**Background**

Hobby pilots want a very small four-rotor drone (a micro quadcopter) that they can fly in a living room or, on a calm day, in the garden. Beginners hit walls and furniture, so owners expect to do their own repairs. The buyer makes small precision plastic and metal parts and wants a complete aircraft to sell under its own name. It is a low-priced product, and cost matters at every step.

**Goals**

- Fly for six minutes of mixed hovering and climbing on one charge.
- Lift at least 1.5 times its own weight at nominal voltage, and carry 0.5 N of lift at each rotor on a full cell.
- Fly either with one arm pointing ahead or with the gap between two arms ahead, using the same parts.
- Let the pilot tell nose from tail in the air.
- Let the owner change the cell without taking anything off the aircraft, and change a propeller or motor with a small screwdriver and no soldering.

**Constraints**

- 60,000 aircraft a year.
- Flying mass under 85 g, cell included.
- Standing on the floor with its rotors turning, it fits within a 320 mm square.
- It uses the buyer's existing pack: one lithium-polymer cell, 3.7 V and 500 mAh, 57 x 18 x 7.5 mm, with a two-pin JST RCY plug rated at 3 A.
- It draws no more than 18.5 W at 3.7 V.
- It answers a 2.4 GHz transmitter, which is supplied separately.
- It survives a fall of 1 m onto a wooden floor.
- The buyer's tools take parts up to 160 mm long. Assembly labour is short, so nothing may need matching or adjusting by hand on the line.

**Design reasoning**

### What 85 g and one cell allow

At the mass limit each rotor hovers at 85/4 = 21 g, or 0.21 N. The structure must carry 0.5 N at each rotor. The cell sets the current: 18.5 W / 3.7 V = 5 A. If I use 80% of its charge in six minutes, the average may be 0.4 Ah / 0.1 h = 4 A. Hovering efficiently therefore matters most.

### Large, slow rotors from small, fast motors

| Choice | Alternative | Why it loses |
|---|---|---|
| 136 mm propellers, geared | 55 mm propellers straight on the motors | Ideal hover power, T^1.5/√(2ρA), is 1.26 W a rotor against 0.51 W. With rotors at 50% and motors at 60%, hover alone takes about 17 W |
| Carbon tubes between moulded ends | One moulded airframe | Shafts 215 mm apart exceed the 160 mm tool. Solid glass-filled arms of equal stiffness add about 13 g |
| Formed film canopy | Moulded shell, 0.8 mm thick | Three times the film's thickness adds about 9 g and uses up nearly all the mass margin |

The shafts stand 107.5 mm from the centre, so neighbours are 107.5 x √2 = 152 mm apart. The discs clear each other by 16 mm, and the square over the tips is 152 + 136 = 288 mm.

Each motor is a coreless 8.5 x 20 mm type, 39,000 rpm free. An 11-tooth pinion drives a 64-tooth gear, 5.82 to 1. I estimate that a propeller needs 2.3 mN m to lift 19 g and 4.8 mN m to lift 40 g. At 0.87 mN m per ampere, 90% gear efficiency and 0.15 A idle, that is 0.65 A and 1.2 A a motor, or 2.6 A and 4.8 A in all. The controller limits each motor to 1.7 A: (1.7 - 0.15) x 0.87 x 5.82 x 0.9 = 7 mN m at the rotor, enough for full throttle. I allow 4 mN m for continuous running, so full throttle is for short climbs.

### Keeping module 0.3 teeth in mesh

At a centre distance of 11.29 mm, a tooth tip is only 0.115 mm from the opposite root. Motor and both rotor bearings therefore sit in one moulding, the motor mount, and no joint between separate housings adds to the error. Three crush ribs centre each of them. The seats are held to ±0.045 mm in size and a 0.12 mm position zone. The pinion is shifted by +0.3 module to reduce undercutting, and the gear by -0.3.

The motor stands beside the rotor shaft with its pinion down. Two 3 x 6 x 2 mm bearings, 16.3 mm apart between centres, guide the shaft. Lift passes from hub to screw, shaft and gear, whose boss pushes up on the lower bearing. The gear needs no clip: a flat turns it and crush ribs hold it on the shaft. End float is 0.3 mm. The gear runs 1 mm inside a guard that continues down as the landing leg.

### Arms that are stiff for their weight

The booms are bought 3 mm square carbon tubes with a 2 mm bore, 75 mm long and 0.68 g each. At the frame socket's mouth, 0.5 N x 80.5 mm = 40 N mm. With a second moment of 6.0 mm⁴ the stress is 40 x 1.5 / 6.0 = 10 MPa. Treated as a cantilever out to the rotor, the boom bends about 0.1 mm at 120 GPa.

The booms push into sockets 13 mm deep in the frame and 12.5 mm deep in the mounts. The tube's wall is only 0.5 mm at mid-side, so the gripping ribs press near its upper corners, where there is more material.

### One cell, two noses

The cell lies under the hub and the board above it. A sponge pad, squeezed from 3 to 2.1 mm, presses the cell onto four claws, and it slides out to the rear.

The canopy hangs on the booms by holes in its skirt. It has eight holes: four serve the gap-first layout and four the arm-first layout. The nose is too low for a hole at boom height, so its hole sits lower and the tail's higher. Arm-first, the canopy therefore tilts about 2.4° tail down, and its fin passes about 2 mm under the rear propeller. Two of the holes open into 21 mm gates, so the 18 mm cell comes out with the canopy on in either layout. A cockpit and a tail fin show the heading; gap-first, so do white propellers in front of black ones.

### Pieces at 60,000 aircraft a year

| Piece | Material | Process and what it asks |
|---|---|---|
| Centre frame | PA6 | Injection moulded; four slides form the boom seats, and openings above the claws let the tool reach them |
| Motor mount | PA6-GF30 | Injection moulded, parted on its plane of symmetry; slides form the bores |
| Connector cover | PA6-GF30 | Injection moulded; one slide at its open end |
| Main gear | Acetal | Injection moulded; thin web with windows |
| Pinion | Brass C360 | Turned, broached, hobbed; short sized grip |
| Rotor shaft | Aluminium 7075-T6 | Turned, flatted, drilled, ground, anodised |
| Propellers, two hands | PA6 | Injection moulded in white and black |
| Canopy | PC film, 0.27 mm formed | Vacuum formed and trimmed; drafted walls |
| Control board | FR4, 0.8 mm | Four layers, 39 mm square |

Motors, bearings, booms, screws, plugs and the cell are bought. A steel shaft would weigh 1.9 g against 0.7 g, which is 5 g over four rotors.

### Current and wires

A blocked motor would draw 3.7 / 0.78 = 4.7 A, more than its 2.5 A plugs bear. Hence the 1.7 A limit, with a shutdown after 0.3 s there. The controller also holds the four motors to 5 A together. With 0.04 A for the electronics, the aircraft can then draw 5.04 x 3.7 = 18.6 W, just over its 18.5 W, so this limit must drop to 4.9 A; that isn't in the model yet.

Two 0.4 mm wires run inside each boom to a plug under the connector cover. The cover also hooks over the motor's top. The motors are bought in two hands, so all four channels are wired alike. The aerial is a 31 mm quarter-wave wire.

### Putting it together, and taking it apart

1. Stick the pad under the hub, thread the boom wires and push in the booms.
2. Fit bearings and motor, with its pinion pressed on, to each mount. Push the mounts on, join the plugs and clip on the covers.
3. Screw down the board, plug in its leads and snap on the canopy.
4. Screw each propeller to its shaft, slide the shaft down through the bearings and push the gear on from below.
5. Slide in the cell and connect it last.

A propeller comes off with one screw while the gear is held. A motor comes out once its cover is unclipped and its plug parted; spares carry their pinion.

### Check against the brief

| Target | Verdict |
|---|---|
| Under 85 g | Met by design at 75 g; to be weighed |
| 320 mm square | Met, 288 mm |
| 18.5 W at 3.7 V | Missed at the motors' present 5 A limit, 18.6 W. By estimate a full-throttle climb takes (4.8 + 0.04) x 3.7 = 17.9 W with the electronics; a 4.9 A limit would cap it at (4.9 + 0.04) x 3.7 = 18.3 W; to be measured |
| Six minutes | To be tested; the 4 A allowance lies between hover and full throttle |
| 1.5 times its weight | To be tested; 4 x 40 g / 75 g = 2.1 by estimate |
| 0.5 N at each rotor | The boom carries it at 10 MPa; frame, mount and the gear's grip on its shaft are to be tested |
| Both layouts, visible heading | The canopy fits both ways; control in each layout and how well the heading reads in the air are to be tested |
| Cell, propeller and motor changes | Met for access and tools, though the cell passes only about 0.5 mm under the top of its gate; the grip of used crush ribs on a new motor is to be tested |
| Existing pack | Fits; its plug's 3 A rating is missed in climbs, at 4.8 A. Holding the aircraft to 3 A would leave a lift of only about 1.2 times its weight, so before release pack and board need a plug pair rated for at least 5 A, with room found for it in the nose |
| 2.4 GHz control | Radio fitted; range to be tested |
| 1 m fall, 0.74 J | To be tested |
| Parts up to 160 mm | Met; the longest is the 136 mm propeller |
| No matching or adjusting | Not shown while seat scatter can use up the tooth clearance; to be tested on the first mouldings with a narrower position zone |
| Low cost | Not costed |

Weak spots still open:

- **Mesh:** seat scatter may use up all of the 0.115 mm, as two seats each 0.06 mm off bring the centres 0.12 mm closer. The mount's tool will be corrected on first articles, but that shifts only the mean; the position zone must be narrowed too.
- **Vibration:** with the nylon's give, the arms may ring at 50 to 66 Hz, and hover is 3,550 / 60 = 59 Hz. The centre frame must become stiffer, first by trying glass-filled nylon, and the arms' frequency be worked out again against hover and the 5,200 / 60 = 87 Hz of full throttle.

The gravest is the pack: it has no protection circuit. The controller stops the motors at 3 V, and charging is done outside the aircraft, but that still leaves a risk of fire. Before release the pack needs a protection circuit against overcharge, deep discharge and short circuits that passes 5 A. Whether it fits within 57 x 18 x 7.5 mm, and whether the buyer lets his pack be altered for it and for the stronger plug, is still open. The model still lacks this circuit and the stronger plug pair.

design.py (build123d, millimetres) builds the pieces and their assembly, and ends with product, the parts list, where each made piece names the folder of its shop programs. Its other words: bodies: what moves as one, the first standing still; joins: how the copies of a body hold; joints: a tree, each at 0 in the pose drawn; flexible: thin and springy; couples: gears, screws, belts and cables; cables: drawn only; order: each copy with the way it comes from, and how far; show: about six seconds of the product at work; in_place: wound, tied or threaded where it sits; yearly: how many are made in a year; spec: the ratings, loads, sizes and flows of such a product; drives: what moves each axis; balances: it walks, flies, swims or balances; tolerances: datums, sizes and fits that matter, by piece. Part 1 of 2:

FILE: design.py
import math
from functools import cache

from build123d import *


# ---- Airframe: booms along x and y; the nose of the X layout points between -x and -y
ARM = 107.5  # centre to rotor shaft
BOOM_Z = 29
BOOM, BOOM_BORE, BOOM_LENGTH, BOOM_EDGE = 3, 2, 75, 0.2  # stock pultruded carbon tube
BOOM_BREAK = 0.15  # its cut ends are deburred inside and out, for the leads
BOOM_ROOT = 14  # centre to the boom's inner end
BOOM_TIP = BOOM_ROOT + BOOM_LENGTH - ARM  # measured from the rotor shaft, like all sizes of an arm
DRAFT = 1
LEAD_IN = 0.3
ROTORS = [  # name, boom angle, hand (1 counter-clockwise), blade angle
    ("rear left", 0, -1, 7),
    ("rear right", 90, 1, -7),
    ("front right", 180, -1, -4),
    ("front left", 270, 1, 0),
]

# ---- Canopy: x toward the tail, heights from the floor
CANOPY_ANGLE = 45
FILM = 0.27  # as formed
RIM_Z = 22.3
CANOPY_DRAFT = 6
CANOPY_EDGE, CANOPY_TOP = 0.8, 56
CANOPY_PLAN = [(-65, 6.5, 1.5, 3.5), (-57.5, 14.4, 22, 3), (-42.5, 18.4, 3, 2), (-33.5, 23.2, 2.5, 2.5), (-29.5, 28.6, 3, 2), (31.5, 31.6, 5, 0), (50, 28, 2.5, 1.2),
               (63.5, 8, 3, 0)]  # x, half width at the rim, corner radius, lean toward the tail
ROOF = [(-68, 26.8, 16.5), (-57, 36.2, 16.5), (-46, 42.6, 16.5), (-35, 47.6, 16.5), (-24, 50.8, 16.5), (-13, 52.2, 15), (-2, 52.4, 11), (9, 52.1, 6.5), (20, 51.3, 3.5),
        (31, 49.9, 3), (42, 47.9, 3), (53, 44.8, 3), (64, 40.3, 3)]  # x, height, half width of the flat crown
ROOF_W, ROOF_FALL, ROOF_BLEND = 34, 0.26, 2  # half width, slope beside the crown, blend between them
DECK_Z, DECK_TILT, DECK_DRAFT, DECK_EDGE = 42, 5.5, 14, 1.2  # the sunken decks, at x = 0
DECK_PLAN = [(-34, 38, 2), (-19.2, 20, 12), (-13, 9.4, 10), (30, 8.6, 2), (30, 38, 2)]
LEDGE_PLAN, LEDGE_DEPTH = [(9.5, 3, 1.5), (36, 3, 1.5), (36, 27, 1.5), (27.3, 27, 1.5), (27.3, 9.6, 1.5), (9.5, 9.6, 1.5)], 1.7
PANEL_X, PANEL_TOP, PANEL_FOOT = (10.5, 23), (8.5, 47.6), (20.5, 39.2)  # y, z of its upper and lower edge
SPUR, SPUR_D, SPUR_Z = (9.5, 6.4), 17, 50.2
COLLAR, COLLAR_R, COLLAR_Z = (-4.5, 14.5), 10.5, 45.4  # the step between intake and wall
PLINTH, PLINTH_R, PLINTH_Z = (-1, 17), 9.6, 43.2  # the step round the intake's foot
LUG, LUG_D, LUG_Z = (29.2, 26), 5.6, 42.6
PILLAR, PILLAR_D, PILLAR_Z = (27.2, 9.7), 2.8, 48  # in the corner of the ledge
INTAKE, INTAKE_Z = (-2.4, 18.8), 48.7
INTAKE_FOOT_R, INTAKE_TOP_R, INTAKE_MOUTH_R, INTAKE_FLOOR_R, INTAKE_DEPTH = 9.1, 8.2, 6.9, 5.2, 1.6
COCKPIT_R = 6
COCKPIT = [(-45.5, 40.4), (-35, 45.4), (-24, 48.5), (-13, 49.5), (-2, 49.2), (7, 48.7), (13, 48.3)]  # its centre line
HOOPS, HOOP_R, HOOP_PITCH = (-25, -2.5), 0.8, 1.3
FAIRING = [(9.5, 5.6, 53), (13.5, 6.6, 55.2), (17, 4.8, 56.2), (19.5, 3.4, 55)]  # x, half width, height
FIN = [(16, 2.4, 55.8), (30, 2.4, 53.9), (44, 2.4, 52), (55, 2.4, 48), (58.5, 2.4, 41.3)]
FIN_BLEND, SILL = 1.2, 0.5  # where fin and cockpit meet the roof
CANOPY_HOLE, SLIT = 4.6, 0.1  # a knife cut from the rim to each hole lets the boom in
HOLE_Z = BOOM_Z - 0.33  # the holes hang on the booms' upper corners
SIDE_HOLES = [(-27.8, 225), (0, 270), (30.8, 315)]  # x, direction of the boom that it takes
NOSE_HOLE_Z = 26
TAIL_HOLE_Z = 2 * HOLE_Z - NOSE_HOLE_Z  # in line with nose and middle holes
GATE_W, GATE_R, GATE_UNDER = 21, 1.5, 2  # the cell slides out under the rear right hole, or the tail hole in plus; height: to this far under the hole's centre

# ---- Drive: origin on the floor under the rotor shaft, x outward
MODULE, GEAR_TEETH, PINION_TEETH = 0.3, 64, 11
SHIFT, BACKLASH = 0.3, 0.06  # pinion plus, gear minus; backlash comes off the gear
RATIO = GEAR_TEETH / PINION_TEETH
MESH_PLAY = 0.04  # on the centre distance: the teeth then run from 0.1 closer to 0.1 wider
MOTOR_X = -MODULE * (GEAR_TEETH + PINION_TEETH) / 2 - MESH_PLAY
MOTOR_D, MOTOR_L, MOTOR_SHAFT, MOTOR_STUB, MOTOR_Z = 8.5, 20, 1, 5, 22  # 8520 coreless motor, face down at MOTOR_Z
CAP_D, CAP_H, CAP_HOLE = 8.1, 1.2, 1.1  # the motor's end cap; through its hole an anvil backs the shaft while the pinion is pressed on
PINION_L, PINION_LEAD_IN = 4, 0.2
PINION_BORE, PINION_GRIP, PINION_PILOT = MOTOR_SHAFT - 0.012, 1.5, 1.05  # a short grip on the h5 shaft, below the mesh: 150 N to press on, 70 mN m to slip
PINION_BAND = 0.005  # the grip's bore may be this much larger
MOTOR_SEAT = MOTOR_D + 0.05  # between its ribs; the windowed sleeve lies close to keep the mesh
SEAT_BAND, SEAT_ZONE = 0.045, 0.12  # tolerances of size and position on the seats of motor and bearings, ribs included
BEARING_D, BEARING_W, INNER_RING_D, OUTER_RING_BORE = 6, 2, 4, 4.2  # MR63, 3 x 6 x 2
BALL_D, BALL_CIRCLE = 0.8, 4.5
LOWER_BEARING_Z, TOWER_Z = 22.3, 40.6
SHAFT_D, SHAFT_L, SHAFT_FLAT, SHAFT_HOLE = 3, 36.2, 1.1, 1.05  # flat: from the axis
ROD_D = SHAFT_D - 0.02  # 2.99 once anodised: it slides through the bearings by hand
END_FLOAT = 0.3  # between gear and lower bearing, while the hub stands on the upper one
GEAR_RIB_D, GEAR_RIB_L, GEAR_RIB_ANGLE = ROD_D - 0.15, 2, 12  # crush ribs in the gear's bore hold the shaft with about 20 N, against 0.5 N of lift
GEAR_W, GEAR_WEB, GEAR_RIM_R, BOSS_D, BOSS_UP, BOSS_DOWN = 1.7, 0.9, 8.2, 4.7, 1.4, 3.2
GEAR_WINDOWS, GEAR_WINDOW_D, GEAR_WINDOW_R = 5, 4, 5.4
GEAR_H = BOSS_DOWN + GEAR_W + BOSS_UP
GEAR_Z = LOWER_BEARING_Z - END_FLOAT - GEAR_H
STEP_D, STEP_H = 4, 0.3  # on gear and hub: it bears on the inner ring only
GRIP, PLAY = 0.04, 0.05  # flat faces that grip, and faces that locate
CRUSH, CRUSH_W, CRUSH_RIBS = 0.2, 0.7, 3  # the ribs in the booms' seats are this much tighter than the boom
CRUSH_Z = BOOM_Z + 1.15  # they press on the boom's solid upper corners, clear of its thin wall

# ---- Motor mount
GUARD_R, GUARD_WALL, GUARD_Z = 12, 1.2, 22.6
GUARD_EDGE = [(-17, 22.2), (-13, 21.3, 8), (-5, 18.8, 14), (1, 13, 10), (5, 0, 1.8)]  # the lower edge, seen from the side
WINDOW_Z, WINDOW_X, STRUT = (2.6, 18.4), (6.8, 2.2), 2.3  # the leg's windows; x of their slanted edge at bottom and top
SPOKE, SPOKE_Z = 1.4, 21.5
HOUSING_D, HOUSING_H, SHOULDER_D = 7.7, 3.1, 4.8
POST_X, POST_W, WEB_Z = (2.45, 3.55), 2, 28.5
SLEEVE_D, FLOOR, PINION_HOLE = 10.2, 0.8, 4.5
SLEEVE_WINDOW = (-11.5, -7.5, 23.8, 35.6)
TOP_PLATE = [(4.5, TOWER_Z - HOUSING_H), (4.5, TOWER_Z), (-6, TOWER_Z, 3), (-14.5, 36.3), (-17, 36.3), (-17, 34), (-12.5, 34.8), (-4.5, TOWER_Z - HOUSING_H, 3)]
SOCKET_W, SOCKET_H, SOCKET_END = 5.2, 5, -31  # under the cover
SOCKET_TOP, SOCKET_BOTTOM = BOOM_Z + SOCKET_H / 2, BOOM_Z - SOCKET_H / 2
WIRE_WAY = 1.3
PEG, PEG_D, PEG_Z = (-22.8, -1.1), 3.1, 19.3
PIN, PIN_D = (-20.2, 1.75), 1.2

# ---- Connector cover
COVER_END, COVER_W, COVER_Z, COVER_R, COVER_WALL = -35.5, 7.5, (22.8, 36.3), 4, 0.8
COVER_DRAFT, COVER_PLAY = 0.6, 0.15
HOOK_Z, HOOK_WALL, HOOK_REACH, HOOK_BLEND = 43.1, (1.8, 0.9), 1.8, 1.2  # wall: at its root and its top
LIP_Z = MOTOR_Z + MOTOR_L + 0.25  # the hook's underside clears the longest motor
NOTCH_X, NOTCH_Z = -17.4, 33.4  # for the motor's leads; it is open to the lower edge, so the cover drops over them
BARB, BARB_L, BARBS = 0.4, 2, (-27, NOTCH_X)  # two pairs; x of their outer ends
KEEPER = 0.5  # the ribs round the plugs

# ---- Propeller, counter-clockwise: the blade along +y leads with its -x edge
HUB_D, HUB_TOP, HUB_VENT = 5, 54, 1.6
BLADE = [  # radius, x and z of the leading edge, x and z of the trailing edge, camber, thickness
    (0, -6.2, 53.4, 6.2, 53.4, 0, 1.2), (4, -6.2, 54.3, 6.4, 52.3, 0.2, 1.2), (8, -6.2, 54.8, 8.9, 50.7, 0.7, 1.15), (12.5, -6.2, 54.9, 12.2, 48.9, 1.2, 1.1),
    (38, -6.2, 54.9, 8.3, 50.9, 0.9, 0.9), (64, -6.2, 54.8, 4.3, 52.9, 0.55, 0.7),
    (66, -5.9, 54.75, 3.8, 53.1, 0.5, 0.7), (67.4, -4.8, 54.7, 2.7, 53.45, 0.35, 0.7), (68, -3.2, 54.6, 1.1, 53.9, 0.15, 0.7)]
BLADE_RUNS = [(0, 4), (3, 6), (5, 9)]  # root, blade and tip
BLADE_EDGE = 0.5
HUB_SCREW, HUB_SCREW_L, HUB_SCREW_Z, HUB_SCREW_SEAT = 1.2, 4, 48, 2.15

# ---- Centre frame, with the battery holder along y
FRAME_R, RING_R, RIB = 27, 9.5, 1
BRACE_H, GROOVE_H = 4, 0.8
BOARD, BOARD_T, BOARD_Z = 39, 0.8, 34.7
BOARD_SCREW, BOARD_SCREW_L, BOARD_SCREW_R, POST_D = 1.4, 4, 17.5, 3.4
PILOT = 0.8  # of a self-tapping screw's diameter
CELL_L, CELL_W, CELL_T = 57, 18, 7.5
BAY_FRONT, BAY_REAR, BAY_Z, BAY_WALL, BAY_PLAY = -27.5, 18, 19.6, 1.1, 0.3
CLAW_Y, CLAW_W, CLAW_REACH = 11.5, 5.6, 4.5  # under the cell
CELL_Z = SOCKET_BOTTOM - BAY_PLAY - CELL_T
PAD_D, PAD_T, PAD_SQUEEZE = 16, 3, 0.3  # sponge that presses the cell onto the claws
HUB_FLOOR_Z, FRAME_TOP = CELL_Z + CELL_T + PAD_T * (1 - PAD_SQUEEZE), SOCKET_TOP + 0.5
LEAD_NOTCH, NUB_D, NUB_L = (-7, -3, 23.8), 2, 1.6

# ---- Plugs: 1.25 mm two-pin for the motors, JST RCY for the battery
PLUG_W, PLUG_H, PLUG_NOSE, PLUG_FLANGE, PLUG_PITCH = 4.25, 3.2, (3.1, 2, 3), 1, 1.25
HEADER_L, INLINE_L, INLINE_X = 4.2, 7, -22.4
PLUG_STOP_X = INLINE_X - INLINE_L - PLUG_FLANGE - COVER_PLAY
HEADER_R, HEADER_OFFSET = 16.6, 5.4  # beside each screw, on the side of the canopy's spine
RCY_PLUG, RCY_SOCKET, RCY_DEPTH, RCY_PITCH = (13.5, 5.6, 2.8), (14, 7.4, 4.4), 7, 2.5
RCY_AT = (-13.5, -37.5, 24.8)  # the battery plug's wire end, tucked into the nose
LEAD_PADS = [(-11.3, -13.7), (-11.3, -10.4)]  # plus, minus
RELIEF_W, RELIEF_H = 4.2, 2.1
AERIAL_PAD, AERIAL_L, AERIAL_RISE = (-17.5, 17.5), 31, 1.8  # a quarter wave at 2.44 GHz
WIRE_D, SLEEVING_D, MOTOR_LEAD_D, POWER_LEAD_D = 0.4, 0.8, 0.6, 1.4


def rounded(corners, inset=0.0, plane=Plane.XY):
    """A face through corners (u, v) or (u, v, radius), its sides moved in by inset."""
    points = [Vector(c[0], c[1]) for c in corners]
    sense = math.copysign(1, sum(a.cross(b).Z for a, b in zip(points, points[1:] + points[:1])))
    bends = []
    for k, (point, corner) in enumerate(zip(points, corners)):
        come, go = (point - points[k - 1]).normalized(), (points[(k + 1) % len(points)] - point).normalized()
        point += Vector(0, 0, sense).cross(come + go) * (inset / (1 + come.dot(go)))
        radius, half = corner[2] if len(corner) > 2 else 0, math.radians(come.get_angle(go)) / 2
        leg = radius * math.tan(half)
        bends.append((point - come * leg, point + (go - come).normalized() * radius * (1 / math.cos(half) - 1), point + go * leg, radius))
    edges = []
    for (start, crown, end, radius), following in zip(bends, bends[1:] + bends[:1]):
        if radius:
            edges.append(Edge.make_three_point_arc(start, crown, end))
        edges.append(Edge.make_line(end, following[0]))
    return plane * Face(Wire(edges))


def drafted(corners, start, end, draft=DRAFT, inset=0.0, plane=Plane.XY):
    """A prism on corners, from start to end along the plane's normal, that narrows toward its end."""
    narrower = inset + abs(end - start) * math.tan(math.radians(draft))
    return Solid.make_loft([rounded(corners, i, plane.offset(at)).outer_wire() for at, i in ((start, inset), (end, narrower))], ruled=True)


def box_corners(u0, u1, v0, v1, radius=0):
    return [(u0, v0, radius), (u1, v0, radius), (u1, v1, radius), (u0, v1, radius)]


def both_sides(half):
    return half + [(c[0], -c[1], *c[2:]) for c in reversed(half)]


# ---------------------------------------------------------------- Canopy
@cache
def roof(drop):
    """All that lies under the canopy's roof, lowered by drop."""
    sections = []
    for k, (x, z, crown) in enumerate(ROOF):
        before, after = ROOF[max(k - 1, 0)], ROOF[min(k + 1, len(ROOF) - 1)]
        z -= drop * math.hypot(1, (after[1] - before[1]) / (after[0] - before[0]))
        fall = lambda y: ROOF_FALL * ((math.hypot(y - crown, ROOF_BLEND) + math.hypot(y + crown, ROOF_BLEND)) / 2 - math.hypot(crown, ROOF_BLEND))
        spans = [ROOF_W * (i / 8 - 1) for i in range(17)]
        top = Edge.make_spline([Vector(x, y, z - fall(y)) for y in spans], parameters=spans)
        sections.append(Wire([top, *Wire.make_polygon([top @ 1, (x, ROOF_W, 10), (x, -ROOF_W, 10), top @ 0], close=False).edges()]))
    return Solid.make_loft(sections)


def ridge(rows, skin, ruled=False):
    """A round-shouldered ridge along x through rows (x, half width, height)."""
    sections = []
    for k, (x, half, z) in enumerate(rows):
        x += skin * ((k == 0) - (k == len(rows) - 1))
        shoulder = 0.5 * half - skin
        corners = [(-half - 1, z - 9), (half + 1, z - 9), (0.75 * half, z, shoulder), (-0.75 * half, z, shoulder)]
        sections.append(rounded(corners, skin, Plane.YZ.offset(x)).outer_wire())
    return Solid.make_loft(sections, ruled)


def cockpit(skin):
    """The half-round cockpit with its domed front and two double hoops."""
    line, radius = Edge.make_spline([Vector(x, 0, z) for x, z in COCKPIT]), COCKPIT_R - skin
    across = lambda t, ahead=0.0: Plane(line @ t, x_dir=(0, -1, 0), z_dir=line % t).offset(ahead)
    dome = [Wire.make_circle(radius * math.cos(a), across(0, -radius * math.sin(a))) for a in map(math.radians, (75, 60, 45, 30, 15))]
    tube = [Wire.make_circle(radius, across(t)) for t in (0, 0.03, 0.07, 0.14, 0.25, 0.4, 0.55, 0.7, 0.85, 1)]
    places = [min((k / 200 for k in range(201)), key=lambda t: abs((line @ t).X - x)) for x in HOOPS]
    hoops = [Solid.make_torus(COCKPIT_R - 0.3, HOOP_R - skin, across(t, side * HOOP_PITCH / 2)) for t in places for side in (-1, 1)]
    return [Solid.make_loft(dome + tube), *hoops]


def knob(at, foot, top, edge, skin):
    """A drafted round boss from foot to top, each (radius, height), with a rounded edge."""
    section = rounded([(-1, foot[1]), foot, (*top, edge - skin), (-1, top[1])], skin, Plane.XZ)
    return Solid.revolve(section.split(Plane.YZ), 360, Axis.Z).translate(at)


def deck_fittings(skin):
    """What stands on one sunken deck: intake with its collar and plinth, sloped panel, spur, and the wing's ledge with its lug and pillar."""
    low, sunk = DECK_Z - 5, DECK_Z - 1.5
    section = rounded([(-INTAKE_FLOOR_R, sunk - 1), (INTAKE_FLOOR_R, sunk - 1), (INTAKE_FOOT_R, sunk), (INTAKE_TOP_R, INTAKE_Z, 0.7 - skin), (INTAKE_MOUTH_R, INTAKE_Z, 0.7 - skin),
                       (INTAKE_FLOOR_R, INTAKE_Z - INTAKE_DEPTH, 0.5 + skin), (-INTAKE_FLOOR_R, INTAKE_Z - INTAKE_DEPTH)], skin, Plane.XZ)
    intake = Solid.revolve(section.split(Plane.YZ), 360, Axis.Z).translate(INTAKE)
    panel = Solid.extrude(rounded([(4, low), (PANEL_FOOT[0], low), PANEL_FOOT, PANEL_TOP, (4, PANEL_TOP[1])], skin, Plane.YZ), (2 * PANEL_X[1], 0, 0))
    panel &= drafted(box_corners(PANEL_X[0] - 1, PANEL_X[1] + 1, 0, PANEL_FOOT[0] + 3), low - 1, CANOPY_TOP, CANOPY_DRAFT, skin)
    spur = Solid.make_cone(SPUR_D / 2 - skin, 0.6 - skin, SPUR_Z - DECK_Z + 2 - skin, Plane((*SPUR, DECK_Z - 2)))
    ledge = drafted(LEDGE_PLAN, low, CANOPY_TOP, CANOPY_DRAFT / 2, skin - 0.3) & roof(LEDGE_DEPTH + skin)
    ledge = ledge.fillet(0.55 - skin, [e for e in ledge.edges() if e.bounding_box().min.Z > low + 1])
    lug = knob(LUG, (LUG_D / 2 + 0.2, low), (LUG_D / 2 - 0.5, LUG_Z), 1.2, skin)
    collar = knob(COLLAR, (COLLAR_R + 0.8, sunk), (COLLAR_R - 0.4, COLLAR_Z), 1, skin)
    plinth = knob(PLINTH, (PLINTH_R + 0.6, sunk - 0.2), (PLINTH_R - 0.2, PLINTH_Z), 0.8, skin)
    pillar = knob(PILLAR, (PILLAR_D / 2 + 0.3, low + 0.5), (PILLAR_D / 2 - 0.3, PILLAR_Z), 0.8, skin)
    return [intake, collar, plinth, panel, spur, ledge, lug, pillar]


def on_eaves(solid, edge):
    """True for an edge between a wall and what covers it."""
    ups = [face.normal_at(edge @ 0.5).Z for face in solid.faces() if any(edge.is_same(e) for e in face.edges())]
    return -0.5 < min(ups) < 0.4 < max(ups)


def hull(skin):
    """The walls: the rim's outline, drawn in by the draft and leaning toward the tail."""
    outlines = []
    for z in (RIM_Z - 4, CANOPY_TOP):
        share = (z - RIM_Z) / (CANOPY_TOP - RIM_Z)
        plan = both_sides([(x + share * lean, y, r - skin * (r < 2)) for x, y, r, lean in CANOPY_PLAN])
        outlines.append(rounded(plan, skin + (z - RIM_Z) * math.tan(math.radians(CANOPY_DRAFT)), Plane.XY.offset(z)).outer_wire())
    return Solid.make_loft(outlines, ruled=True)


@cache
def canopy_form(skin):
    """The canopy as a solid, skin under its outside. One film thickness under it is the forming tool."""
    well = drafted(DECK_PLAN, -skin, 16, -DECK_DRAFT, -skin, Plane.XY.offset(DECK_Z).rotated((0, DECK_TILT, 0)))
    well = well.fillet(DECK_EDGE / 2 + skin, well.faces().sort_by(Axis.Z)[0].edges())
    hood, *hoops = cockpit(skin)
    with BuildPart() as form:
        add(roof(skin))
        add(ridge(FIN, skin, True))
        fillet(form.edges(Select.NEW), FIN_BLEND + skin)
        add([well, well.mirror(Plane.XZ)], mode=Mode.SUBTRACT)
        fillet([e for e in form.edges(Select.NEW) if e.center().Z > DECK_Z - 3 and abs(e.center().Y) < ROOF_W - 1 and on_eaves(form.part, e)], DECK_EDGE - skin)
        add(hull(skin), mode=Mode.INTERSECT)
        fillet([e for e in form.edges(Select.NEW) if e.bounding_box().min.Z > RIM_Z], CANOPY_EDGE - skin)
        add(hood)
        fillet(form.edges(Select.NEW), SILL + skin)
        for fitting in deck_fittings(skin):
            add([fitting, fitting.mirror(Plane.XZ)])
        for part in (*hoops, ridge(FAIRING, skin, True)):
            add(part)
    return form.part


def canopy_holes():
    """Centre and outward direction of the eight holes: three along each side, nose and tail."""
    holes = [(Vector(CANOPY_PLAN[0][0] + 1, 0, NOSE_HOLE_Z), Vector(-1, 0, 0)), (Vector(CANOPY_PLAN[-1][0] - 1, 0, TAIL_HOLE_Z), Vector(1, 0, 0))]
    for x, angle in SIDE_HOLES:
        y, way = abs(x) or (SIDE_HOLES[2][0] - SIDE_HOLES[0][0]) / 2, Vector(1, 0, 0).rotate(Axis.Z, angle)
        holes += [(Vector(x, -side * y, HOLE_Z), Vector(way.X, side * way.Y, 0)) for side in (1, -1)]
    return holes


def cell_gates():
    """The holes that take the boom behind the battery holder: the tail's in plus, the rear right one in X."""
    return [canopy_holes()[1], canopy_holes()[-1]]


@cache
def make_canopy():
    with BuildPart() as canopy:
        add(canopy_form(0))
        split(bisect_by=Plane.XY.offset(RIM_Z))
        add(canopy_form(FILM), mode=Mode.SUBTRACT)
        for centre, way in canopy_holes():
            with BuildSketch(Plane(centre, x_dir=(0, 0, -1), z_dir=way)):
                Circle(CANOPY_HOLE / 2)
                Rectangle(12, SLIT, align=(Align.MIN, Align.CENTER))
            extrude(amount=5, both=True, mode=Mode.SUBTRACT)
        for centre, way in cell_gates():
            with BuildSketch(Plane(centre, x_dir=(0, 0, -1), z_dir=way)):
                with Locations((GATE_UNDER, 0)):
                    RectangleRounded(12, GATE_W, GATE_R, align=(Align.MIN, Align.CENTER))
            extrude(amount=GATE_W * 0.7, both=True, mode=Mode.SUBTRACT)
    return canopy.part


# ---------------------------------------------------------------- Motor mount and cover
def across(corners, reach, draft=DRAFT, plane=Plane.XZ):
    """A side profile pulled both ways from its plane, with draft."""
    return drafted(corners, 0, reach, draft, plane=plane).fuse(drafted(corners, 0, -reach, draft, plane=plane))


def tear(rotor_r, motor_r, z):
    """The outline that wraps a circle about the rotor shaft and one about the motor."""
    cos = (rotor_r - motor_r) / MOTOR_X
    way = Vector(cos, math.sqrt(1 - cos * cos))
    a, b, flip = way * rotor_r, way * motor_r + Vector(MOTOR_X, 0), lambda p: Vector(p.X, -p.Y)
    edges = [Edge.make_three_point_arc(flip(a), (rotor_r, 0), a), Edge.make_line(a, b), Edge.make_three_point_arc(b, (MOTOR_X - motor_r, 0), flip(b)), Edge.make_line(flip(b), flip(a))]
    return Pos(0, 0, z) * Face(Wire(edges))


def guard_room():
    """The room inside guard and leg, which opens downward."""
    rotor_r, motor_r, grow = GUARD_R - GUARD_WALL, SLEEVE_D / 2 - GUARD_WALL, (GUARD_Z + 1) * math.tan(math.radians(COVER_DRAFT))
    return Solid.make_loft([tear(rotor_r + grow, motor_r + grow, -1).outer_wire(), tear(rotor_r, motor_r, GUARD_Z).outer_wire()], ruled=True)


def under_guard():
    """What lies under the guard's lower edge."""
    return Solid.extrude(rounded([*GUARD_EDGE, (GUARD_R + 2, 0), (GUARD_R + 2, -2), (GUARD_EDGE[0][0], -2)], plane=Plane.XZ.offset(-GUARD_R - 2)), (0, -2 * GUARD_R - 4, 0))


def crush_rib(start, out, way, length, tight=CRUSH):
    """A V rib that runs along way, with a ramp at start. Start lies on the face that it holds, and out points into the seat's wall."""
    section = lambda crest, at: rounded([(crest, 0), (0.2, -CRUSH_W / 2), (0.2, CRUSH_W / 2)], plane=Plane(start, out, way).offset(at)).outer_wire()
    return Solid.make_loft([section(2 * PLAY, 0), section(-tight / 2, 0.4), section(-tight / 2, length)], ruled=True)


def ribs_round(d, z, way, length):
    """The crush ribs of an upright seat for diameter d: a light push fit, half as tight as the booms'."""
    return [crush_rib((d / 2, 0, z), (1, 0, 0), (0, 0, way), length, CRUSH / 2).rotate(Axis.Z, 360 * k / CRUSH_RIBS) for k in range(CRUSH_RIBS)]


def square_bore(mouth, depth, way):
    """The seat of a boom along x, with its lead-in: roof and floor carry the bending, a crush rib on each side grips."""
    seat = box_corners(-BOOM / 2 - PLAY, BOOM / 2 + PLAY, BOOM_Z - (BOOM - GRIP) / 2, BOOM_Z + (BOOM - GRIP) / 2)
    ribs = [crush_rib((mouth + way * LEAD_IN, side * BOOM / 2, CRUSH_Z), (0, side, 0), (way, 0, 0), depth) for side in (1, -1)]
    return [drafted(seat, mouth, mouth + way * depth, 0, plane=Plane.YZ).cut(*ribs), drafted(seat, mouth, mouth + way * LEAD_IN, 45, -LEAD_IN, Plane.YZ)]


@cache
def make_motor_mount():
    sleeve_r, housing_r, low = SLEEVE_D / 2, HOUSING_D / 2, MOTOR_Z - FLOOR
    base = (Align.CENTER, Align.CENTER, Align.MIN)
    with BuildPart() as mount:
        # Guard and leg
        extrude(tear(GUARD_R, sleeve_r, 0), GUARD_Z)
        chamfer(mount.edges().group_by(Axis.Z)[-1], 0.35)
        add([guard_room(), under_guard()], mode=Mode.SUBTRACT)
        side_window = rounded([(WINDOW_X[0], WINDOW_Z[0], 2), (GUARD_R, WINDOW_Z[0]), (GUARD_R, WINDOW_Z[1]), (WINDOW_X[1], WINDOW_Z[1], 2.2)], plane=Plane.XZ.offset(5))
        end_window = rounded([(STRUT / 2, WINDOW_Z[0], 2), (6, WINDOW_Z[0]), (6, WINDOW_Z[1]), (STRUT / 2, WINDOW_Z[1], 2)], plane=Plane.YZ.offset(GUARD_R - 5))
        windows = [Solid.extrude(side_window, (0, -GUARD_R, 0)), Solid.extrude(end_window, (GUARD_R, 0, 0))]
        add(windows + [w.mirror(Plane.XZ) for w in windows], mode=Mode.SUBTRACT)
        # Motor sleeve and top plate, under one sloping top
        sleeve = Solid.make_cylinder(sleeve_r, MOTOR_L, Plane((MOTOR_X, 0, low)))
        add(sleeve & across([(TOP_PLATE[0][0], 0), *TOP_PLATE[1:5], (TOP_PLATE[4][0], 0)], GUARD_R))
        add(Solid.extrude(tear(housing_r, sleeve_r, BOOM_Z), (0, 0, MOTOR_L)) & across(TOP_PLATE, GUARD_R))
        extrude(rounded(box_corners(*SLEEVE_WINDOW, 1.2), plane=Plane.XZ), sleeve_r + 1, both=True, mode=Mode.SUBTRACT)
        # Lower bearing housing, spokes, posts and web
        housing_top = LOWER_BEARING_Z + HOUSING_H
        revolve(rounded([(0, LOWER_BEARING_Z), (housing_r, LOWER_BEARING_Z), (housing_r, housing_top - 0.3), (0, housing_top + 0.5)], plane=Plane.XZ), Axis.Z)
        reach = GUARD_R - GUARD_WALL / 2
        spoke = [(housing_r - 0.5, LOWER_BEARING_Z), (housing_r + 1, LOWER_BEARING_Z), (reach, SPOKE_Z - 0.4), (reach, GUARD_Z - 0.1),
                 (housing_r + 1.5, housing_top - 0.4), (housing_r - 0.5, housing_top - 0.4)]
        for side in (1, -1):
            rib = Solid.extrude(rounded([(side * r, z) for r, z in spoke], plane=Plane.YZ.offset(-SPOKE)), (2 * SPOKE, 0, 0))
            add(rib & drafted(box_corners(-SPOKE / 2 - 0.1, SPOKE / 2 + 0.1, 15, 30), 0, -side * GUARD_R, COVER_DRAFT, plane=Plane.XZ))
        extrude(rounded([*spoke[:4], (POST_X[1] - 0.05, housing_top + 0.4, 2.5), (POST_X[1] - 0.05, WEB_Z + 1), (spoke[0][0], WEB_Z + 1)], plane=Plane.XZ), SPOKE / 2, both=True)
        extrude(rounded(box_corners(MOTOR_X + sleeve_r - 0.4, -POST_X[1] + 0.3, LOWER_BEARING_Z + 0.4, WEB_Z), plane=Plane.XZ), SPOKE / 2, both=True)
        with BuildSketch(Plane.XY.offset(housing_top - 1)):
            with GridLocations(sum(POST_X), 0, 2, 1):
                RectangleRounded(POST_X[1] - POST_X[0], POST_W, 0.4)
        extrude(amount=TOWER_Z - housing_top - 1)
        # Boom socket with gusset, peg and the cover's pin
        extrude(rounded(box_corners(SOCKET_END, MOTOR_X - 3.5, SOCKET_BOTTOM, SOCKET_TOP), plane=Plane.XZ), SOCKET_W / 2, both=True)
        extrude(rounded([(SOCKET_END + 3, SOCKET_BOTTOM), (MOTOR_X - sleeve_r + 0.4, GUARD_Z + 0.4), (MOTOR_X - sleeve_r + 0.4, SOCKET_BOTTOM)], plane=Plane.XZ), RIB / 2, both=True)
        with Locations((*PEG, PEG_Z)):
            Cone(PEG_D / 2 - 0.25, PEG_D / 2 - 0.1, SOCKET_BOTTOM - PEG_Z, align=base)
        with Locations((*PIN, SOCKET_TOP)):
            Cone(PIN_D / 2 + 0.1, PIN_D / 2 - 0.05, COVER_Z[1] - 0.3 - SOCKET_TOP, align=base)
        add(square_bore(SOCKET_END, BOOM_TIP - SOCKET_END, 1), mode=Mode.SUBTRACT)
        extrude(rounded([(SOCKET_END, SOCKET_TOP), (SOCKET_END, BOOM_Z - 1), (MOTOR_X - sleeve_r - 0.05, BOOM_Z - 1), (MOTOR_X - sleeve_r - 0.05, SOCKET_TOP)], plane=Plane.XZ),
                WIRE_WAY / 2, both=True, mode=Mode.SUBTRACT)
        # Seats of motor and bearings
        add(motor_bore() + bearing_seat(LOWER_BEARING_Z, 1) + bearing_seat(TOWER_Z, -1), mode=Mode.SUBTRACT)
    return mount.part


def motor_bore():
    """The motor's seat, and the hole in its floor that the pinion passes."""
    seat = Solid.make_cylinder(MOTOR_SEAT / 2, MOTOR_L, Plane.XY.offset(MOTOR_Z)).cut(*ribs_round(MOTOR_D, SLEEVE_WINDOW[3], -1, MOTOR_L))
    return [seat.translate((MOTOR_X, 0, 0)), Solid.make_cylinder(PINION_HOLE / 2, 2 * FLOOR, Plane((MOTOR_X, 0, MOTOR_Z - 1.5 * FLOOR)))]


def bearing_seat(z, way):
    """An MR63 seat from its mouth at z, with lead-in and shoulder."""
    seat, deep = BEARING_D / 2 + PLAY, HOUSING_H + 0.6
    steps = [(0, -0.01), (seat + 0.1, -0.01), (seat, LEAD_IN), (seat, BEARING_W), (SHOULDER_D / 2, BEARING_W), (SHOULDER_D / 2, deep), (0, deep)]
    return [Solid.revolve(rounded([(r, z + way * h) for r, h in steps], plane=Plane.XZ), 360, Axis.Z).cut(*ribs_round(BEARING_D, z + way * LEAD_IN, way, BEARING_W))]


def cover_form(skin):
    low, top = COVER_Z
    plan = box_corners(COVER_END, MOTOR_X, -COVER_W / 2, COVER_W / 2)
    lean = (top - low) * math.tan(math.radians(COVER_DRAFT))
    side = [(COVER_END, low - 1 - skin), (0, low - 1 - skin), (0, top), (COVER_END + lean, top, COVER_R - skin)]
    return drafted(plan, low - 2, top + 1, COVER_DRAFT, skin) & Solid.extrude(rounded(side, skin, Plane.XZ.offset(-COVER_W)), (0, -2 * COVER_W, 0))


@cache
def make_connector_cover():
    low, top = COVER_Z
    clear, catch_z = SLEEVE_D / 2 + COVER_PLAY, SOCKET_BOTTOM - COVER_PLAY
    with BuildPart() as cover:
        add(cover_form(0))
        fillet([e for e in cover.edges() if e.center().Z > top - 0.1 and e.length > COVER_W and abs(e.center().Y) > 1], 0.4)
        # The hook that keeps the motor down, blended into the roof
        root, sunk = clear + HOOK_WALL[0], top - 0.05
        hook = rounded([(0, top - 0.5), (root + 1.2, top - 0.5), (root + 1.2, sunk), (root, sunk, HOOK_BLEND), (clear + HOOK_WALL[1], HOOK_Z, 0.4), (0, HOOK_Z)], plane=Plane.XZ)
        add(Solid.revolve(hook, 360, Axis.Z).translate((MOTOR_X, 0, 0)) & drafted(box_corners(COVER_END, MOTOR_X - 2.6, -COVER_W / 2 + 0.6, COVER_W / 2 - 0.6), top - 1, HOOK_Z + 1))
        add(cover_form(COVER_WALL), mode=Mode.SUBTRACT)
        # End stop and three ribs that keep the plug pair still
        seat, near, wall, ceiling = SOCKET_TOP + PLUG_H + COVER_PLAY, PLUG_W / 2 + PLAY, COVER_W / 2 - COVER_WALL + 0.1, top - COVER_WALL + 0.1
        add(drafted(box_corners(PLUG_STOP_X - COVER_WALL, PLUG_STOP_X, -wall, wall), ceiling, seat - 0.8))
        beside = [[(side * wall, seat - 0.3), (side * near, seat - 0.3), (side * near, seat - 0.7), (side * wall, seat - 1.3)] for side in (1, -1)]
        for rib in (*beside, box_corners(-KEEPER / 2, KEEPER / 2, seat, ceiling)):
            add(drafted(rib, PLUG_STOP_X - 0.1, INLINE_X - 1, DRAFT / 2, plane=Plane.YZ))
        # Barbs that catch under the socket, near both its ends
        inner = SOCKET_W / 2 - BARB
        for side in (1, -1):
            barb = [(side * wall, catch_z), (side * inner, catch_z), (side * inner, catch_z - 0.5), (side * wall, catch_z - 2.5)]
            add([Solid.extrude(rounded(barb, plane=Plane.YZ.offset(x)), (-BARB_L, 0, 0)) for x in BARBS])
        with Locations((MOTOR_X, 0, LIP_Z)):
            Cone(clear + 0.25, clear, LIP_Z - low + 3, align=(Align.CENTER, Align.CENTER, Align.MAX), mode=Mode.SUBTRACT)
            Cylinder(clear - HOOK_REACH, 4, mode=Mode.SUBTRACT)
        # Rounded lower corner, slot for the boom, notch for the leads, hole for the pin
        extrude(rounded([(COVER_END - 1, low - 3), (MOTOR_X, low - 3), (MOTOR_X, low), (COVER_END - 0.1, low, COVER_R), (COVER_END - 0.1, BOOM_Z), (COVER_END - 1, BOOM_Z)],
                        plane=Plane.XZ), COVER_W, both=True, mode=Mode.SUBTRACT)
        slot = BOOM / 2 + PLAY
        add(Solid.extrude(rounded([(-slot - 0.15, low), (slot + 0.15, low), (slot, BOOM_Z + slot), (-slot, BOOM_Z + slot)], plane=Plane.YZ.offset(COVER_END - 1)), (4, 0, 0)), mode=Mode.SUBTRACT)
        add(Solid.extrude(rounded([(NOTCH_X, low - 1), (MOTOR_X, low - 1), (MOTOR_X, NOTCH_Z), (NOTCH_X, NOTCH_Z, 0.5)], plane=Plane.XZ), (0, -COVER_W, 0)), mode=Mode.SUBTRACT)
        with Locations((*PIN, top)):
            Cylinder(PIN_D / 2 + COVER_PLAY, 2 * COVER_WALL + 0.2, mode=Mode.SUBTRACT)
    return cover.part


# ---------------------------------------------------------------- Rotor
def blade_line(row, hand, lift):
    """Seven points from the leading to the trailing edge: lift 0 is the camber line, 1 the back, -1 the face."""
    r, x0, z0, x1, z1, camber, thick = row
    bulge = lambda t: 4 * t * (1 - t) * (1 + (0.6 if r else 0) * (0.5 - t))
    return [Vector(hand * (x0 + (x1 - x0) * t), r, z0 + (z1 - z0) * t + camber * bulge(t) + lift * (BLADE_EDGE + (thick - BLADE_EDGE) * bulge(t)) / 2) for t in (k / 6 for k in range(7))]


def blade_section(row, hand):
    back, face = (blade_line(row, hand, lift) for lift in (1, -1))
    even = list(range(7))
    return Wire([Edge.make_spline(back, parameters=even), Edge.make_line(back[-1], face[-1]), Edge.make_spline(face[::-1], parameters=even), Edge.make_line(face[0], back[0])])


@cache
def make_propeller(hand):
    with BuildPart() as propeller:
        for first, last in BLADE_RUNS:
            run = Solid.make_loft([blade_section(row, hand) for row in BLADE[first:last]])
            add([run, run.rotate(Axis.Z, 180)])
        hub = [(0, TOWER_Z), (STEP_D / 2, TOWER_Z), (STEP_D / 2, TOWER_Z + STEP_H), (HUB_D / 2 - 0.15, TOWER_Z + STEP_H), (HUB_D / 2 + 0.05, HUB_TOP - 0.75), (0, HUB_TOP - 0.75)]
        revolve(rounded(hub, plane=Plane.XZ), Axis.Z)
        bore, end = (ROD_D + PLAY) / 2, GEAR_Z + SHAFT_L  # the shaft's end stops here, with the cross holes in line
        revolve(rounded([(0, TOWER_Z), (bore + 0.15, TOWER_Z), (bore, TOWER_Z + LEAD_IN), (bore, end), (HUB_VENT / 2, end), (HUB_VENT / 2, HUB_TOP + 2), (0, HUB_TOP + 2)], plane=Plane.XZ),
                Axis.Z, mode=Mode.SUBTRACT)
        with Locations(Location((HUB_D / 2, 0, HUB_SCREW_Z), (0, 90, 0))):
            CounterBoreHole(HUB_SCREW / 2 + PLAY, HUB_SCREW + PLAY, HUB_D / 2 - HUB_SCREW_SEAT, HUB_D + 1)
    return propeller.part


@cache
def make_rotor_shaft():
    with BuildPart() as shaft:
        Cylinder(ROD_D / 2, SHAFT_L, align=(Align.CENTER, Align.CENTER, Align.MIN))
        chamfer(shaft.edges().filter_by(GeomType.CIRCLE), LEAD_IN)
        with Locations((SHAFT_FLAT, 0, 0)):
            Box(SHAFT_D, SHAFT_D, GEAR_H, align=(Align.MIN, Align.CENTER, Align.MIN), mode=Mode.SUBTRACT)
        with Locations(Location((0, 0, HUB_SCREW_Z - GEAR_Z), (0, 90, 0))):
            Hole(SHAFT_HOLE / 2)
    return shaft.part


def toothed(teeth, shift, thinning, z):
    """An involute spur outline of 20 degrees with a tooth on +x."""
    pitch, pressure = MODULE * teeth / 2, math.radians(20)
    base, tip, root = pitch * math.cos(pressure), pitch + MODULE * (1 + shift), pitch - MODULE * (1.25 - shift)
    involute = lambda r: math.tan(a := math.acos(min(base / r, 1))) - a
    half = lambda r: (MODULE * (math.pi / 2 + 2 * shift * math.tan(pressure)) - thinning) / (2 * pitch) + involute(pitch) - involute(r)
    at = lambda r, angle: Vector(r * math.cos(angle), r * math.sin(angle), z)
    start, edges = max(root, base), []
    for k in range(teeth):
        mid, step = 2 * math.pi * k / teeth, 2 * math.pi / teeth
        rise, fall = ([at(r, mid + side * half(r)) for r in (start, (2 * start + tip) / 3, tip)] for side in (-1, 1))
        edges += [Edge.make_three_point_arc(*rise), Edge.make_three_point_arc(rise[2], at(tip, mid), fall[2]), Edge.make_three_point_arc(*fall[::-1])]
        gap = [at(root, mid + half(start)), at(root, mid + step / 2), at(root, mid + step - half(start))]
        edges.append(Edge.make_three_point_arc(*gap))
        if start > root:
            edges += [Edge.make_line(fall[0], gap[0]), Edge.make_line(gap[2], at(start, mid + step - half(start)))]
    return Face(Wire(edges))


@cache
def make_main_gear():
    rim_top = BOSS_DOWN + GEAR_W
    with BuildPart() as gear:
        extrude(toothed(GEAR_TEETH, -SHIFT, BACKLASH, BOSS_DOWN), GEAR_W, dir=(0, 0, 1))
        recess = (GEAR_W - GEAR_WEB) / 2
        for z in (BOSS_DOWN, rim_top):
            revolve(rounded([(0, z - recess), (GEAR_RIM_R, z - recess, 0.3), (GEAR_RIM_R, z + recess, 0.3), (0, z + recess)], plane=Plane.XZ), Axis.Z, mode=Mode.SUBTRACT)
        with PolarLocations(GEAR_WINDOW_R, GEAR_WINDOWS):
            Hole(GEAR_WINDOW_D / 2)
        boss = [(0, 0), (BOSS_D / 2 - 0.05, 0), (BOSS_D / 2, BOSS_DOWN + recess), (BOSS_D / 2, GEAR_H - STEP_H), (STEP_D / 2, GEAR_H - STEP_H), (STEP_D / 2, GEAR_H), (0, GEAR_H)]
        revolve(rounded(boss, plane=Plane.XZ), Axis.Z)
        fillet([e for e in gear.edges(Select.NEW) if abs(e.center().Z - BOSS_DOWN - GEAR_W / 2) < GEAR_W / 2 and e.length > BOSS_D], 0.3)
        # The D bore; the end of the shaft's flat stops on the boss
        with BuildSketch():
            Circle((ROD_D + PLAY) / 2)
            split(bisect_by=Plane.YZ.offset(SHAFT_FLAT + PLAY / 2), keep=Keep.BOTTOM)
        extrude(amount=GEAR_H, mode=Mode.SUBTRACT)
        chamfer(gear.faces().sort_by(Axis.Z)[-1].inner_wires()[0].edges(), LEAD_IN / 2)
        crest, foot = GEAR_RIB_D / 2, ROD_D / 2 + 2 * PLAY
        rib = rounded([(crest, 0), (foot, 0), (foot, GEAR_RIB_L), (crest, GEAR_RIB_L - 2 * LEAD_IN)], plane=Plane.XZ)
        with PolarLocations(0, CRUSH_RIBS, 180 - GEAR_RIB_ANGLE / 2):
            add(Solid.revolve(rib, GEAR_RIB_ANGLE, Axis.Z))
    return gear.part


@cache
def make_pinion():
    with BuildPart() as pinion:
        extrude(toothed(PINION_TEETH, SHIFT, 0, 0), PINION_L, dir=(0, 0, 1))
        bore, pilot = PINION_BORE / 2, PINION_PILOT / 2
        hole = [(0, 0), (bore, 0), (bore, PINION_GRIP), (pilot, PINION_GRIP + pilot - bore), (pilot, PINION_L - PINION_LEAD_IN), (pilot + PINION_LEAD_IN, PINION_L), (0, PINION_L)]
        revolve(rounded(hole, plane=Plane.XZ), Axis.Z, mode=Mode.SUBTRACT)
    return pinion.part


# ---------------------------------------------------------------- Frame
def frame_arm():
    """One socket with its board post, its rib across the hub, and the brace to the next."""
    with BuildPart() as arm:
        add(drafted(box_corners(RING_R - 0.6, FRAME_R, -SOCKET_W / 2, SOCKET_W / 2), SOCKET_BOTTOM, FRAME_TOP))
        add(drafted(box_corners(-RIB / 2, RING_R, -RIB / 2, RIB / 2), HUB_FLOOR_Z + RIB / 2, FRAME_TOP))
        with Locations((BOARD_SCREW_R, 0, FRAME_TOP)):
            Cone(POST_D / 2 + 0.1, POST_D / 2, BOARD_Z - FRAME_TOP, align=(Align.CENTER, Align.CENTER, Align.MIN))
        end, side, thick = FRAME_R - 0.3, SOCKET_W / 2 - 0.5, RIB * math.sqrt(2)
        add(drafted([(end, side), (side, end), (side, end - thick), (end - thick, side)], SOCKET_BOTTOM, SOCKET_BOTTOM + BRACE_H))
    return arm.part


def frame_arm_hollows():
    """Boom seat, wire groove over it, wire well behind it, and the screw's pilot hole."""
    groove_top = BOOM_Z + BOOM / 2 + GROOVE_H
    groove = box_corners(-WIRE_WAY / 2, WIRE_WAY / 2, BOOM_Z, groove_top)
    well = box_corners(RING_R + 1, BOOM_ROOT + 0.4, -WIRE_WAY / 2 - 0.2, WIRE_WAY / 2 + 0.2)
    pilot = Solid.make_cylinder(BOARD_SCREW * PILOT / 2, BOARD_Z - groove_top, Plane((BOARD_SCREW_R, 0, groove_top)))
    return [*square_bore(FRAME_R, FRAME_R - BOOM_ROOT, -1), drafted(groove, FRAME_R, BOOM_ROOT, 0, plane=Plane.YZ), drafted(well, FRAME_TOP, BOOM_Z - BOOM / 2), pilot]


def claw_room(side, y):
    """The room over a claw's toe, open upward."""
    leg = CELL_W / 2 + BAY_PLAY - PLAY
    return drafted(box_corners(*sorted((side * (leg - CLAW_REACH - 0.3), side * leg)), y - CLAW_W / 2 - 0.3, y + CLAW_W / 2 + 0.3), SOCKET_BOTTOM, CELL_Z)


@cache
def make_centre_frame():
    inner = CELL_W / 2 + BAY_PLAY
    outer, front = inner + BAY_WALL, BAY_FRONT - BAY_WALL
    with BuildPart() as frame:
        # Hub: a ring with a floor, under which the cell's pad sticks
        bore, floor = RING_R - RIB - 0.1, HUB_FLOOR_Z + RIB
        hub = [(0, HUB_FLOOR_Z), (bore, HUB_FLOOR_Z, 0.3), (bore + 0.05, SOCKET_BOTTOM), (RING_R, SOCKET_BOTTOM), (RING_R - 0.1, FRAME_TOP), (bore + 0.05, FRAME_TOP), (bore, floor), (0, floor)]
        revolve(rounded(hub, plane=Plane.XZ), Axis.Z)
        with PolarLocations(0, len(ROTORS)):
            add(frame_arm())
        # Battery holder: two side walls and a front wall, with four claws under the cell
        walls = both_sides([(front, outer, 0), (BAY_REAR, outer, 0), (BAY_REAR, inner, 0), (BAY_FRONT, inner, 0)])
        add(drafted([(v, u) for u, v, _ in walls], SOCKET_BOTTOM, BAY_Z))
        for side in (1, -1):
            for y in (CLAW_Y, -CLAW_Y):
                add(drafted(box_corners(*sorted((side * (inner - CLAW_REACH), side * (outer + 0.15))), y - CLAW_W / 2, y + CLAW_W / 2), SOCKET_BOTTOM, CELL_Z - RIB))
                add(claw_room(side, y), mode=Mode.SUBTRACT)
        add(drafted(box_corners(-SOCKET_W / 2, SOCKET_W / 2, front, -FRAME_R + 0.5), SOCKET_BOTTOM, SOCKET_BOTTOM + 0.6))
        add(drafted([(-NUB_D / 2, front + 0.5), (-NUB_D / 2, front - NUB_L, 0.8), (NUB_D / 2, front - NUB_L, 0.8), (NUB_D / 2, front + 0.5)], SOCKET_BOTTOM, SOCKET_BOTTOM - NUB_D))
        x0, x1, z = LEAD_NOTCH
        extrude(rounded([(x0 - 0.1, BAY_Z - 1), (x1 + 0.1, BAY_Z - 1), (x1, z, 1), (x0, z, 1)], plane=Plane.XZ.offset(-BAY_FRONT)), 2, both=True, mode=Mode.SUBTRACT)
        with PolarLocations(0, len(ROTORS)):
            add(frame_arm_hollows(), mode=Mode.SUBTRACT)
    return frame.part


@cache
def make_control_board():
    with BuildPart() as board:
        with BuildSketch():
            RectangleRounded(BOARD, BOARD, 0.5)
            with PolarLocations(BOARD_SCREW_R, len(ROTORS)):
                Circle(BOARD_SCREW / 2 + 0.1, mode=Mode.SUBTRACT)
        extrude(amount=BOARD_T)
    return board.part


# ---------------------------------------------------------------- Bought parts
def tube(outside, bore, length, edge=0.1):
    with BuildPart() as ring:
        Cylinder(outside / 2, length, align=(Align.CENTER, Align.CENTER, Align.MIN))
        chamfer(ring.edges().filter_by(GeomType.CIRCLE), edge)
        Hole(bore / 2)
    return ring.part


@cache
def make_boom():
    with BuildPart() as boom:
        with BuildSketch(Plane.YZ):
            RectangleRounded(BOOM, BOOM, BOOM_EDGE)
            Circle(BOOM_BORE / 2, mode=Mode.SUBTRACT)
        extrude(amount=BOOM_LENGTH)
        chamfer(boom.faces().filter_by(Axis.X).edges(), BOOM_BREAK)
    return boom.part


def make_bearing_outer_ring():
    with BuildPart() as ring:
        add(tube(BEARING_D, OUTER_RING_BORE, BEARING_W))
        with Locations((0, 0, 0), (0, 0, BEARING_W)):
            Cylinder(BEARING_D / 2 - 0.45, 0.3, mode=Mode.SUBTRACT)  # balls and cage lie sunk, and are drawn as part of this ring
        with Locations((0, 0, BEARING_W / 2)):
            Torus(BALL_CIRCLE / 2, BALL_D / 2)
    return ring.part


def make_bearing_inner_ring():
    with BuildPart() as ring:
        add(tube(INNER_RING_D, SHAFT_D, BEARING_W))
        with Locations((0, 0, BEARING_W / 2)):
            Torus(BALL_CIRCLE / 2, BALL_D / 2 + 0.02, mode=Mode.SUBTRACT)  # the raceway
    return ring.part


def make_motor_can():
    with BuildPart() as can:
        Cylinder(MOTOR_D / 2, MOTOR_L - CAP_H, align=(Align.CENTER, Align.CENTER, Align.MIN))
        fillet(can.edges().group_by(Axis.Z)[0], 0.4)
        Cylinder(1.5, 1)  # the front bearing's nose
        Hole(MOTOR_SHAFT / 2 + 0.03)
    return can.part


def make_motor_cap():
    with BuildPart() as cap:
        with Locations((0, 0, MOTOR_L)):
            Cylinder(CAP_D / 2, CAP_H, align=(Align.CENTER, Align.CENTER, Align.MAX))
        fillet(cap.edges().group_by(Axis.Z)[-1], 0.3)
        Hole(CAP_HOLE / 2)
    return cap.part

def make_motor_shaft():
    with BuildPart() as shaft:
        with Locations((0, 0, -MOTOR_STUB)):
            Cylinder(MOTOR_SHAFT / 2, MOTOR_STUB + MOTOR_L - CAP_H / 2, align=(Align.CENTER, Align.CENTER, Align.MIN))
        chamfer(shaft.edges().group_by(Axis.Z)[0], 0.1)
    return shaft.part


def make_tapping_screw(d, length):
    head, high = 1.9 * d, 0.83 * d
    with BuildPart() as screw:
        outline = [(0, -length), (0.1 * d, -length), (d / 2, 0.8 * d - length), (d / 2, 0), (head / 2, 0), (head / 2, 0.58 * high), (0.34 * head, high), (0, high)]
        revolve(rounded(outline, plane=Plane.XZ), Axis.Z)
        with Locations((0, 0, high)):
            for turn in (0, 90):
                Box(0.55 * head, 0.22 * d, high, rotation=(0, 0, turn), mode=Mode.SUBTRACT)
    return screw.part


def plug_nose(z, grip=0.0, deeper=0.0):
    """The keyed nose of a 1.25 mm plug, hanging from z."""
    w, h, deep = PLUG_NOSE
    outline = [(-w / 2, -h / 2), (w / 2, -h / 2), (w / 2, h / 2 - 0.5), (w / 2 - 0.5, h / 2), (-w / 2, h / 2)]
    return drafted(outline, z, z - deep - deeper, 0, grip)


def make_motor_plug():
    with BuildPart() as plug:
        Box(PLUG_W, PLUG_H, PLUG_FLANGE, align=(Align.CENTER, Align.CENTER, Align.MIN))
        add(plug_nose(0))
    return plug.part


def make_motor_socket(length):
    with BuildPart() as socket:
        Box(PLUG_W, PLUG_H, length, align=(Align.CENTER, Align.CENTER, Align.MIN))
        add(plug_nose(length, GRIP / 4, 0.1), mode=Mode.SUBTRACT)
    return socket.part


def make_battery_plug(grip=0.0):
    length, width, height = RCY_PLUG
    with BuildPart() as plug:
        Box(length, width - 2 * grip, height - 2 * grip, align=(Align.MAX, Align.CENTER, Align.CENTER))
        chamfer(plug.edges().filter_by(Axis.X).group_by(Axis.Z)[-1], 0.6)  # the key
        if not grip:
            with Locations((-length * 0.4, 0, height / 2)):
                with GridLocations(0, RCY_PITCH, 1, 2):
                    Box(4, 1.4, 0.8, mode=Mode.SUBTRACT)  # the windows of the contacts' catches
    return plug.part


def make_battery_socket():
    with BuildPart() as socket:
        with Locations((RCY_DEPTH - RCY_PLUG[0], 0, 0)):
            Box(*RCY_SOCKET, align=(Align.MAX, Align.CENTER, Align.CENTER))
        chamfer(socket.edges().filter_by(Axis.X), 0.5)
        add(make_battery_plug(GRIP / 4), mode=Mode.SUBTRACT)
    return socket.part


def make_battery():
    with BuildPart() as cell:
        Box(CELL_W, CELL_L, CELL_T, align=(Align.CENTER, Align.MIN, Align.MIN))
        fillet(cell.edges().filter_by(Axis.Y), 1.5)
        fillet(cell.faces().filter_by(Axis.Y).edges(), 1.4)
    return cell.part


def make_battery_pad():
    with BuildPart() as pad:  # at its free thickness
        Cylinder(PAD_D / 2, PAD_T, align=(Align.CENTER, Align.CENTER, Align.MAX))
    return pad.part


def make_lead_relief():
    """The bead of silicone round the roots of the power leads."""
    with BuildPart() as bead:
        with BuildSketch():
            SlotArc(Edge.make_line(*LEAD_PADS), RELIEF_W)
        extrude(amount=RELIEF_H)
        fillet(bead.edges().group_by(Axis.Z)[-1], 1.2)
        with Locations(*LEAD_PADS):
            Hole(POWER_LEAD_D / 2 + PLAY)
    return bead.part


# ---------------------------------------------------------------- Places
BOOMS = [Rot(0, 0, angle) for _, angle, _, _ in ROTORS]
ARMS = [boom * Pos(ARM, 0, 0) for boom in BOOMS]
SPINS = [arm * Rot(0, 0, blade - angle) for arm, (_, angle, _, blade) in zip(ARMS, ROTORS)]
MOTORS = [arm * Pos(MOTOR_X, 0, MOTOR_Z) for arm in ARMS]
PINIONS = [motor * Rot(0, 0, 180 - (blade - angle) * RATIO) for motor, (_, angle, _, blade) in zip(MOTORS, ROTORS)]
BOARD_TOP = BOARD_Z + BOARD_T
# Pin 1 of every motor plug and socket lies toward its own -x, and is plus
HEADERS = [boom * Pos(HEADER_R, -hand * HEADER_OFFSET, BOARD_TOP) * Rot(0, 0, 90 * hand) for boom, (_, _, hand, _) in zip(BOOMS, ROTORS)]
INLINE_Z = SOCKET_TOP + PLUG_H / 2
INLINES = [arm * Pos(INLINE_X, 0, INLINE_Z) * Rot(0, -90, 0) * Rot(0, 0, 90) for arm in ARMS]
BEARING_LEVELS = (LOWER_BEARING_Z, TOWER_Z - BEARING_W)


def cable(d, finish, corners, place=Pos()):
    """A wire along corners (x, y, z), bent to a little over three diameters' radius; a fourth number is its diameter where it is sleeved."""
    points = [(place * Pos(*corner[:3])).position for corner in corners]
    ways = [(b - a).normalized() for a, b in zip(points, points[1:])]
    through = [(points[0], ways[0])]
    for corner, point, come, go in zip(corners[1:], points[1:], ways, ways[1:]):
        leg = 3.1 * max((d, *corner[3:])) * math.tan(math.radians(come.get_angle(go)) / 2)
        through += [(point - come * leg, come), (point + go * leg, go)]
    through.append((points[-1], ways[-1]))
    through = [now for now, before in zip(through, [None] + through) if not before or (now[0] - before[0]).length > 0.15]
    return {"d": d, "finish": finish, "through": [["frame", [round(v, 2) for v in p], [round(v, 3) for v in way]] for p, way in through]}


def lead_start(k, pole):
    """The sleeved end of a boom's wire: from a pin of the board's plug, plus for pole 1, up and over the board's edge."""
    hand = ROTORS[k][2]
    at, plug_top = -hand * (HEADER_OFFSET + pole * PLUG_PITCH / 2), BOARD_TOP + HEADER_L + PLUG_FLANGE
    crown = plug_top + 3.6
    return [(HEADER_R, at, plug_top), (HEADER_R, at, crown, SLEEVING_D), (HEADER_R + 4.5, at, crown - 1.4, SLEEVING_D), (HEADER_R + 7.5, at, plug_top - 1.2 - hand * pole * 0.5)]


def lead_sleeve(k, pole):
    return cable(SLEEVING_D, "black plastic", lead_start(k, pole), BOOMS[k])


def boom_lead(k, pole):
    """From the board's plug down to the socket's mouth, in along the groove, out through the boom, and back to the plug under the cover."""
    y, pin, low, high = -pole * 0.25, -pole * PLUG_PITCH / 2, BOOM_Z - 0.6, BOOM_Z + 1.9
    plug = ARM + INLINE_X - INLINE_L - PLUG_FLANGE
    return cable(WIRE_D, "dark red paint" if pole > 0 else "copper", [
        *lead_start(k, pole), (FRAME_R + 1, y, BOARD_TOP - 0.8 - ROTORS[k][2] * pole * 0.8), (FRAME_R + 1, y, high), (BOOM_ROOT - 2, y, high), (BOOM_ROOT - 2, y, low),
        (ARM + BOOM_TIP + 1.4, y, low), (ARM + BOOM_TIP + 1.4, y, high), (plug - 2.6, y, high), (plug - 2.6, pin, INLINE_Z + 0.3), (plug, pin, INLINE_Z + 0.3)], BOOMS[k])


def motor_lead(k, pole):
    """From the end cap over the sleeve's right side, through the cover's notch, to the socket. Red or white is plus."""
    colours = ("red", "blue") if ROTORS[k][2] > 0 else ("white", "black")
    x, top, notch, pin = MOTOR_X + 1 - pole * 0.8, MOTOR_Z + MOTOR_L, NOTCH_Z - 1 + pole * 0.35, -pole * PLUG_PITCH / 2
    return cable(MOTOR_LEAD_D, colours[pole < 0] + " plastic", [
        (x, -1.4, top), (x, -1.4, top + 1.9), (x, -5.9, top + 1.9), (x - 1.6, -6.1, notch + 4.5), (NOTCH_X + 1.4 - pole * 0.2, -6.1, notch), (NOTCH_X + 0.4, pin, notch), (INLINE_X, pin, INLINE_Z)], ARMS[k])


def aerial():
    """It leaves the board at its corner and runs toward the tail, clear of the ground plane."""
    bend = Vector(*AERIAL_PAD, BOARD_TOP + AERIAL_RISE)
    return cable(0.5, "dark red plastic", [(*AERIAL_PAD, BOARD_TOP), tuple(bend), tuple(bend + Vector(AERIAL_L - AERIAL_RISE, 0).rotate(Axis.Z, CANOPY_ANGLE))])
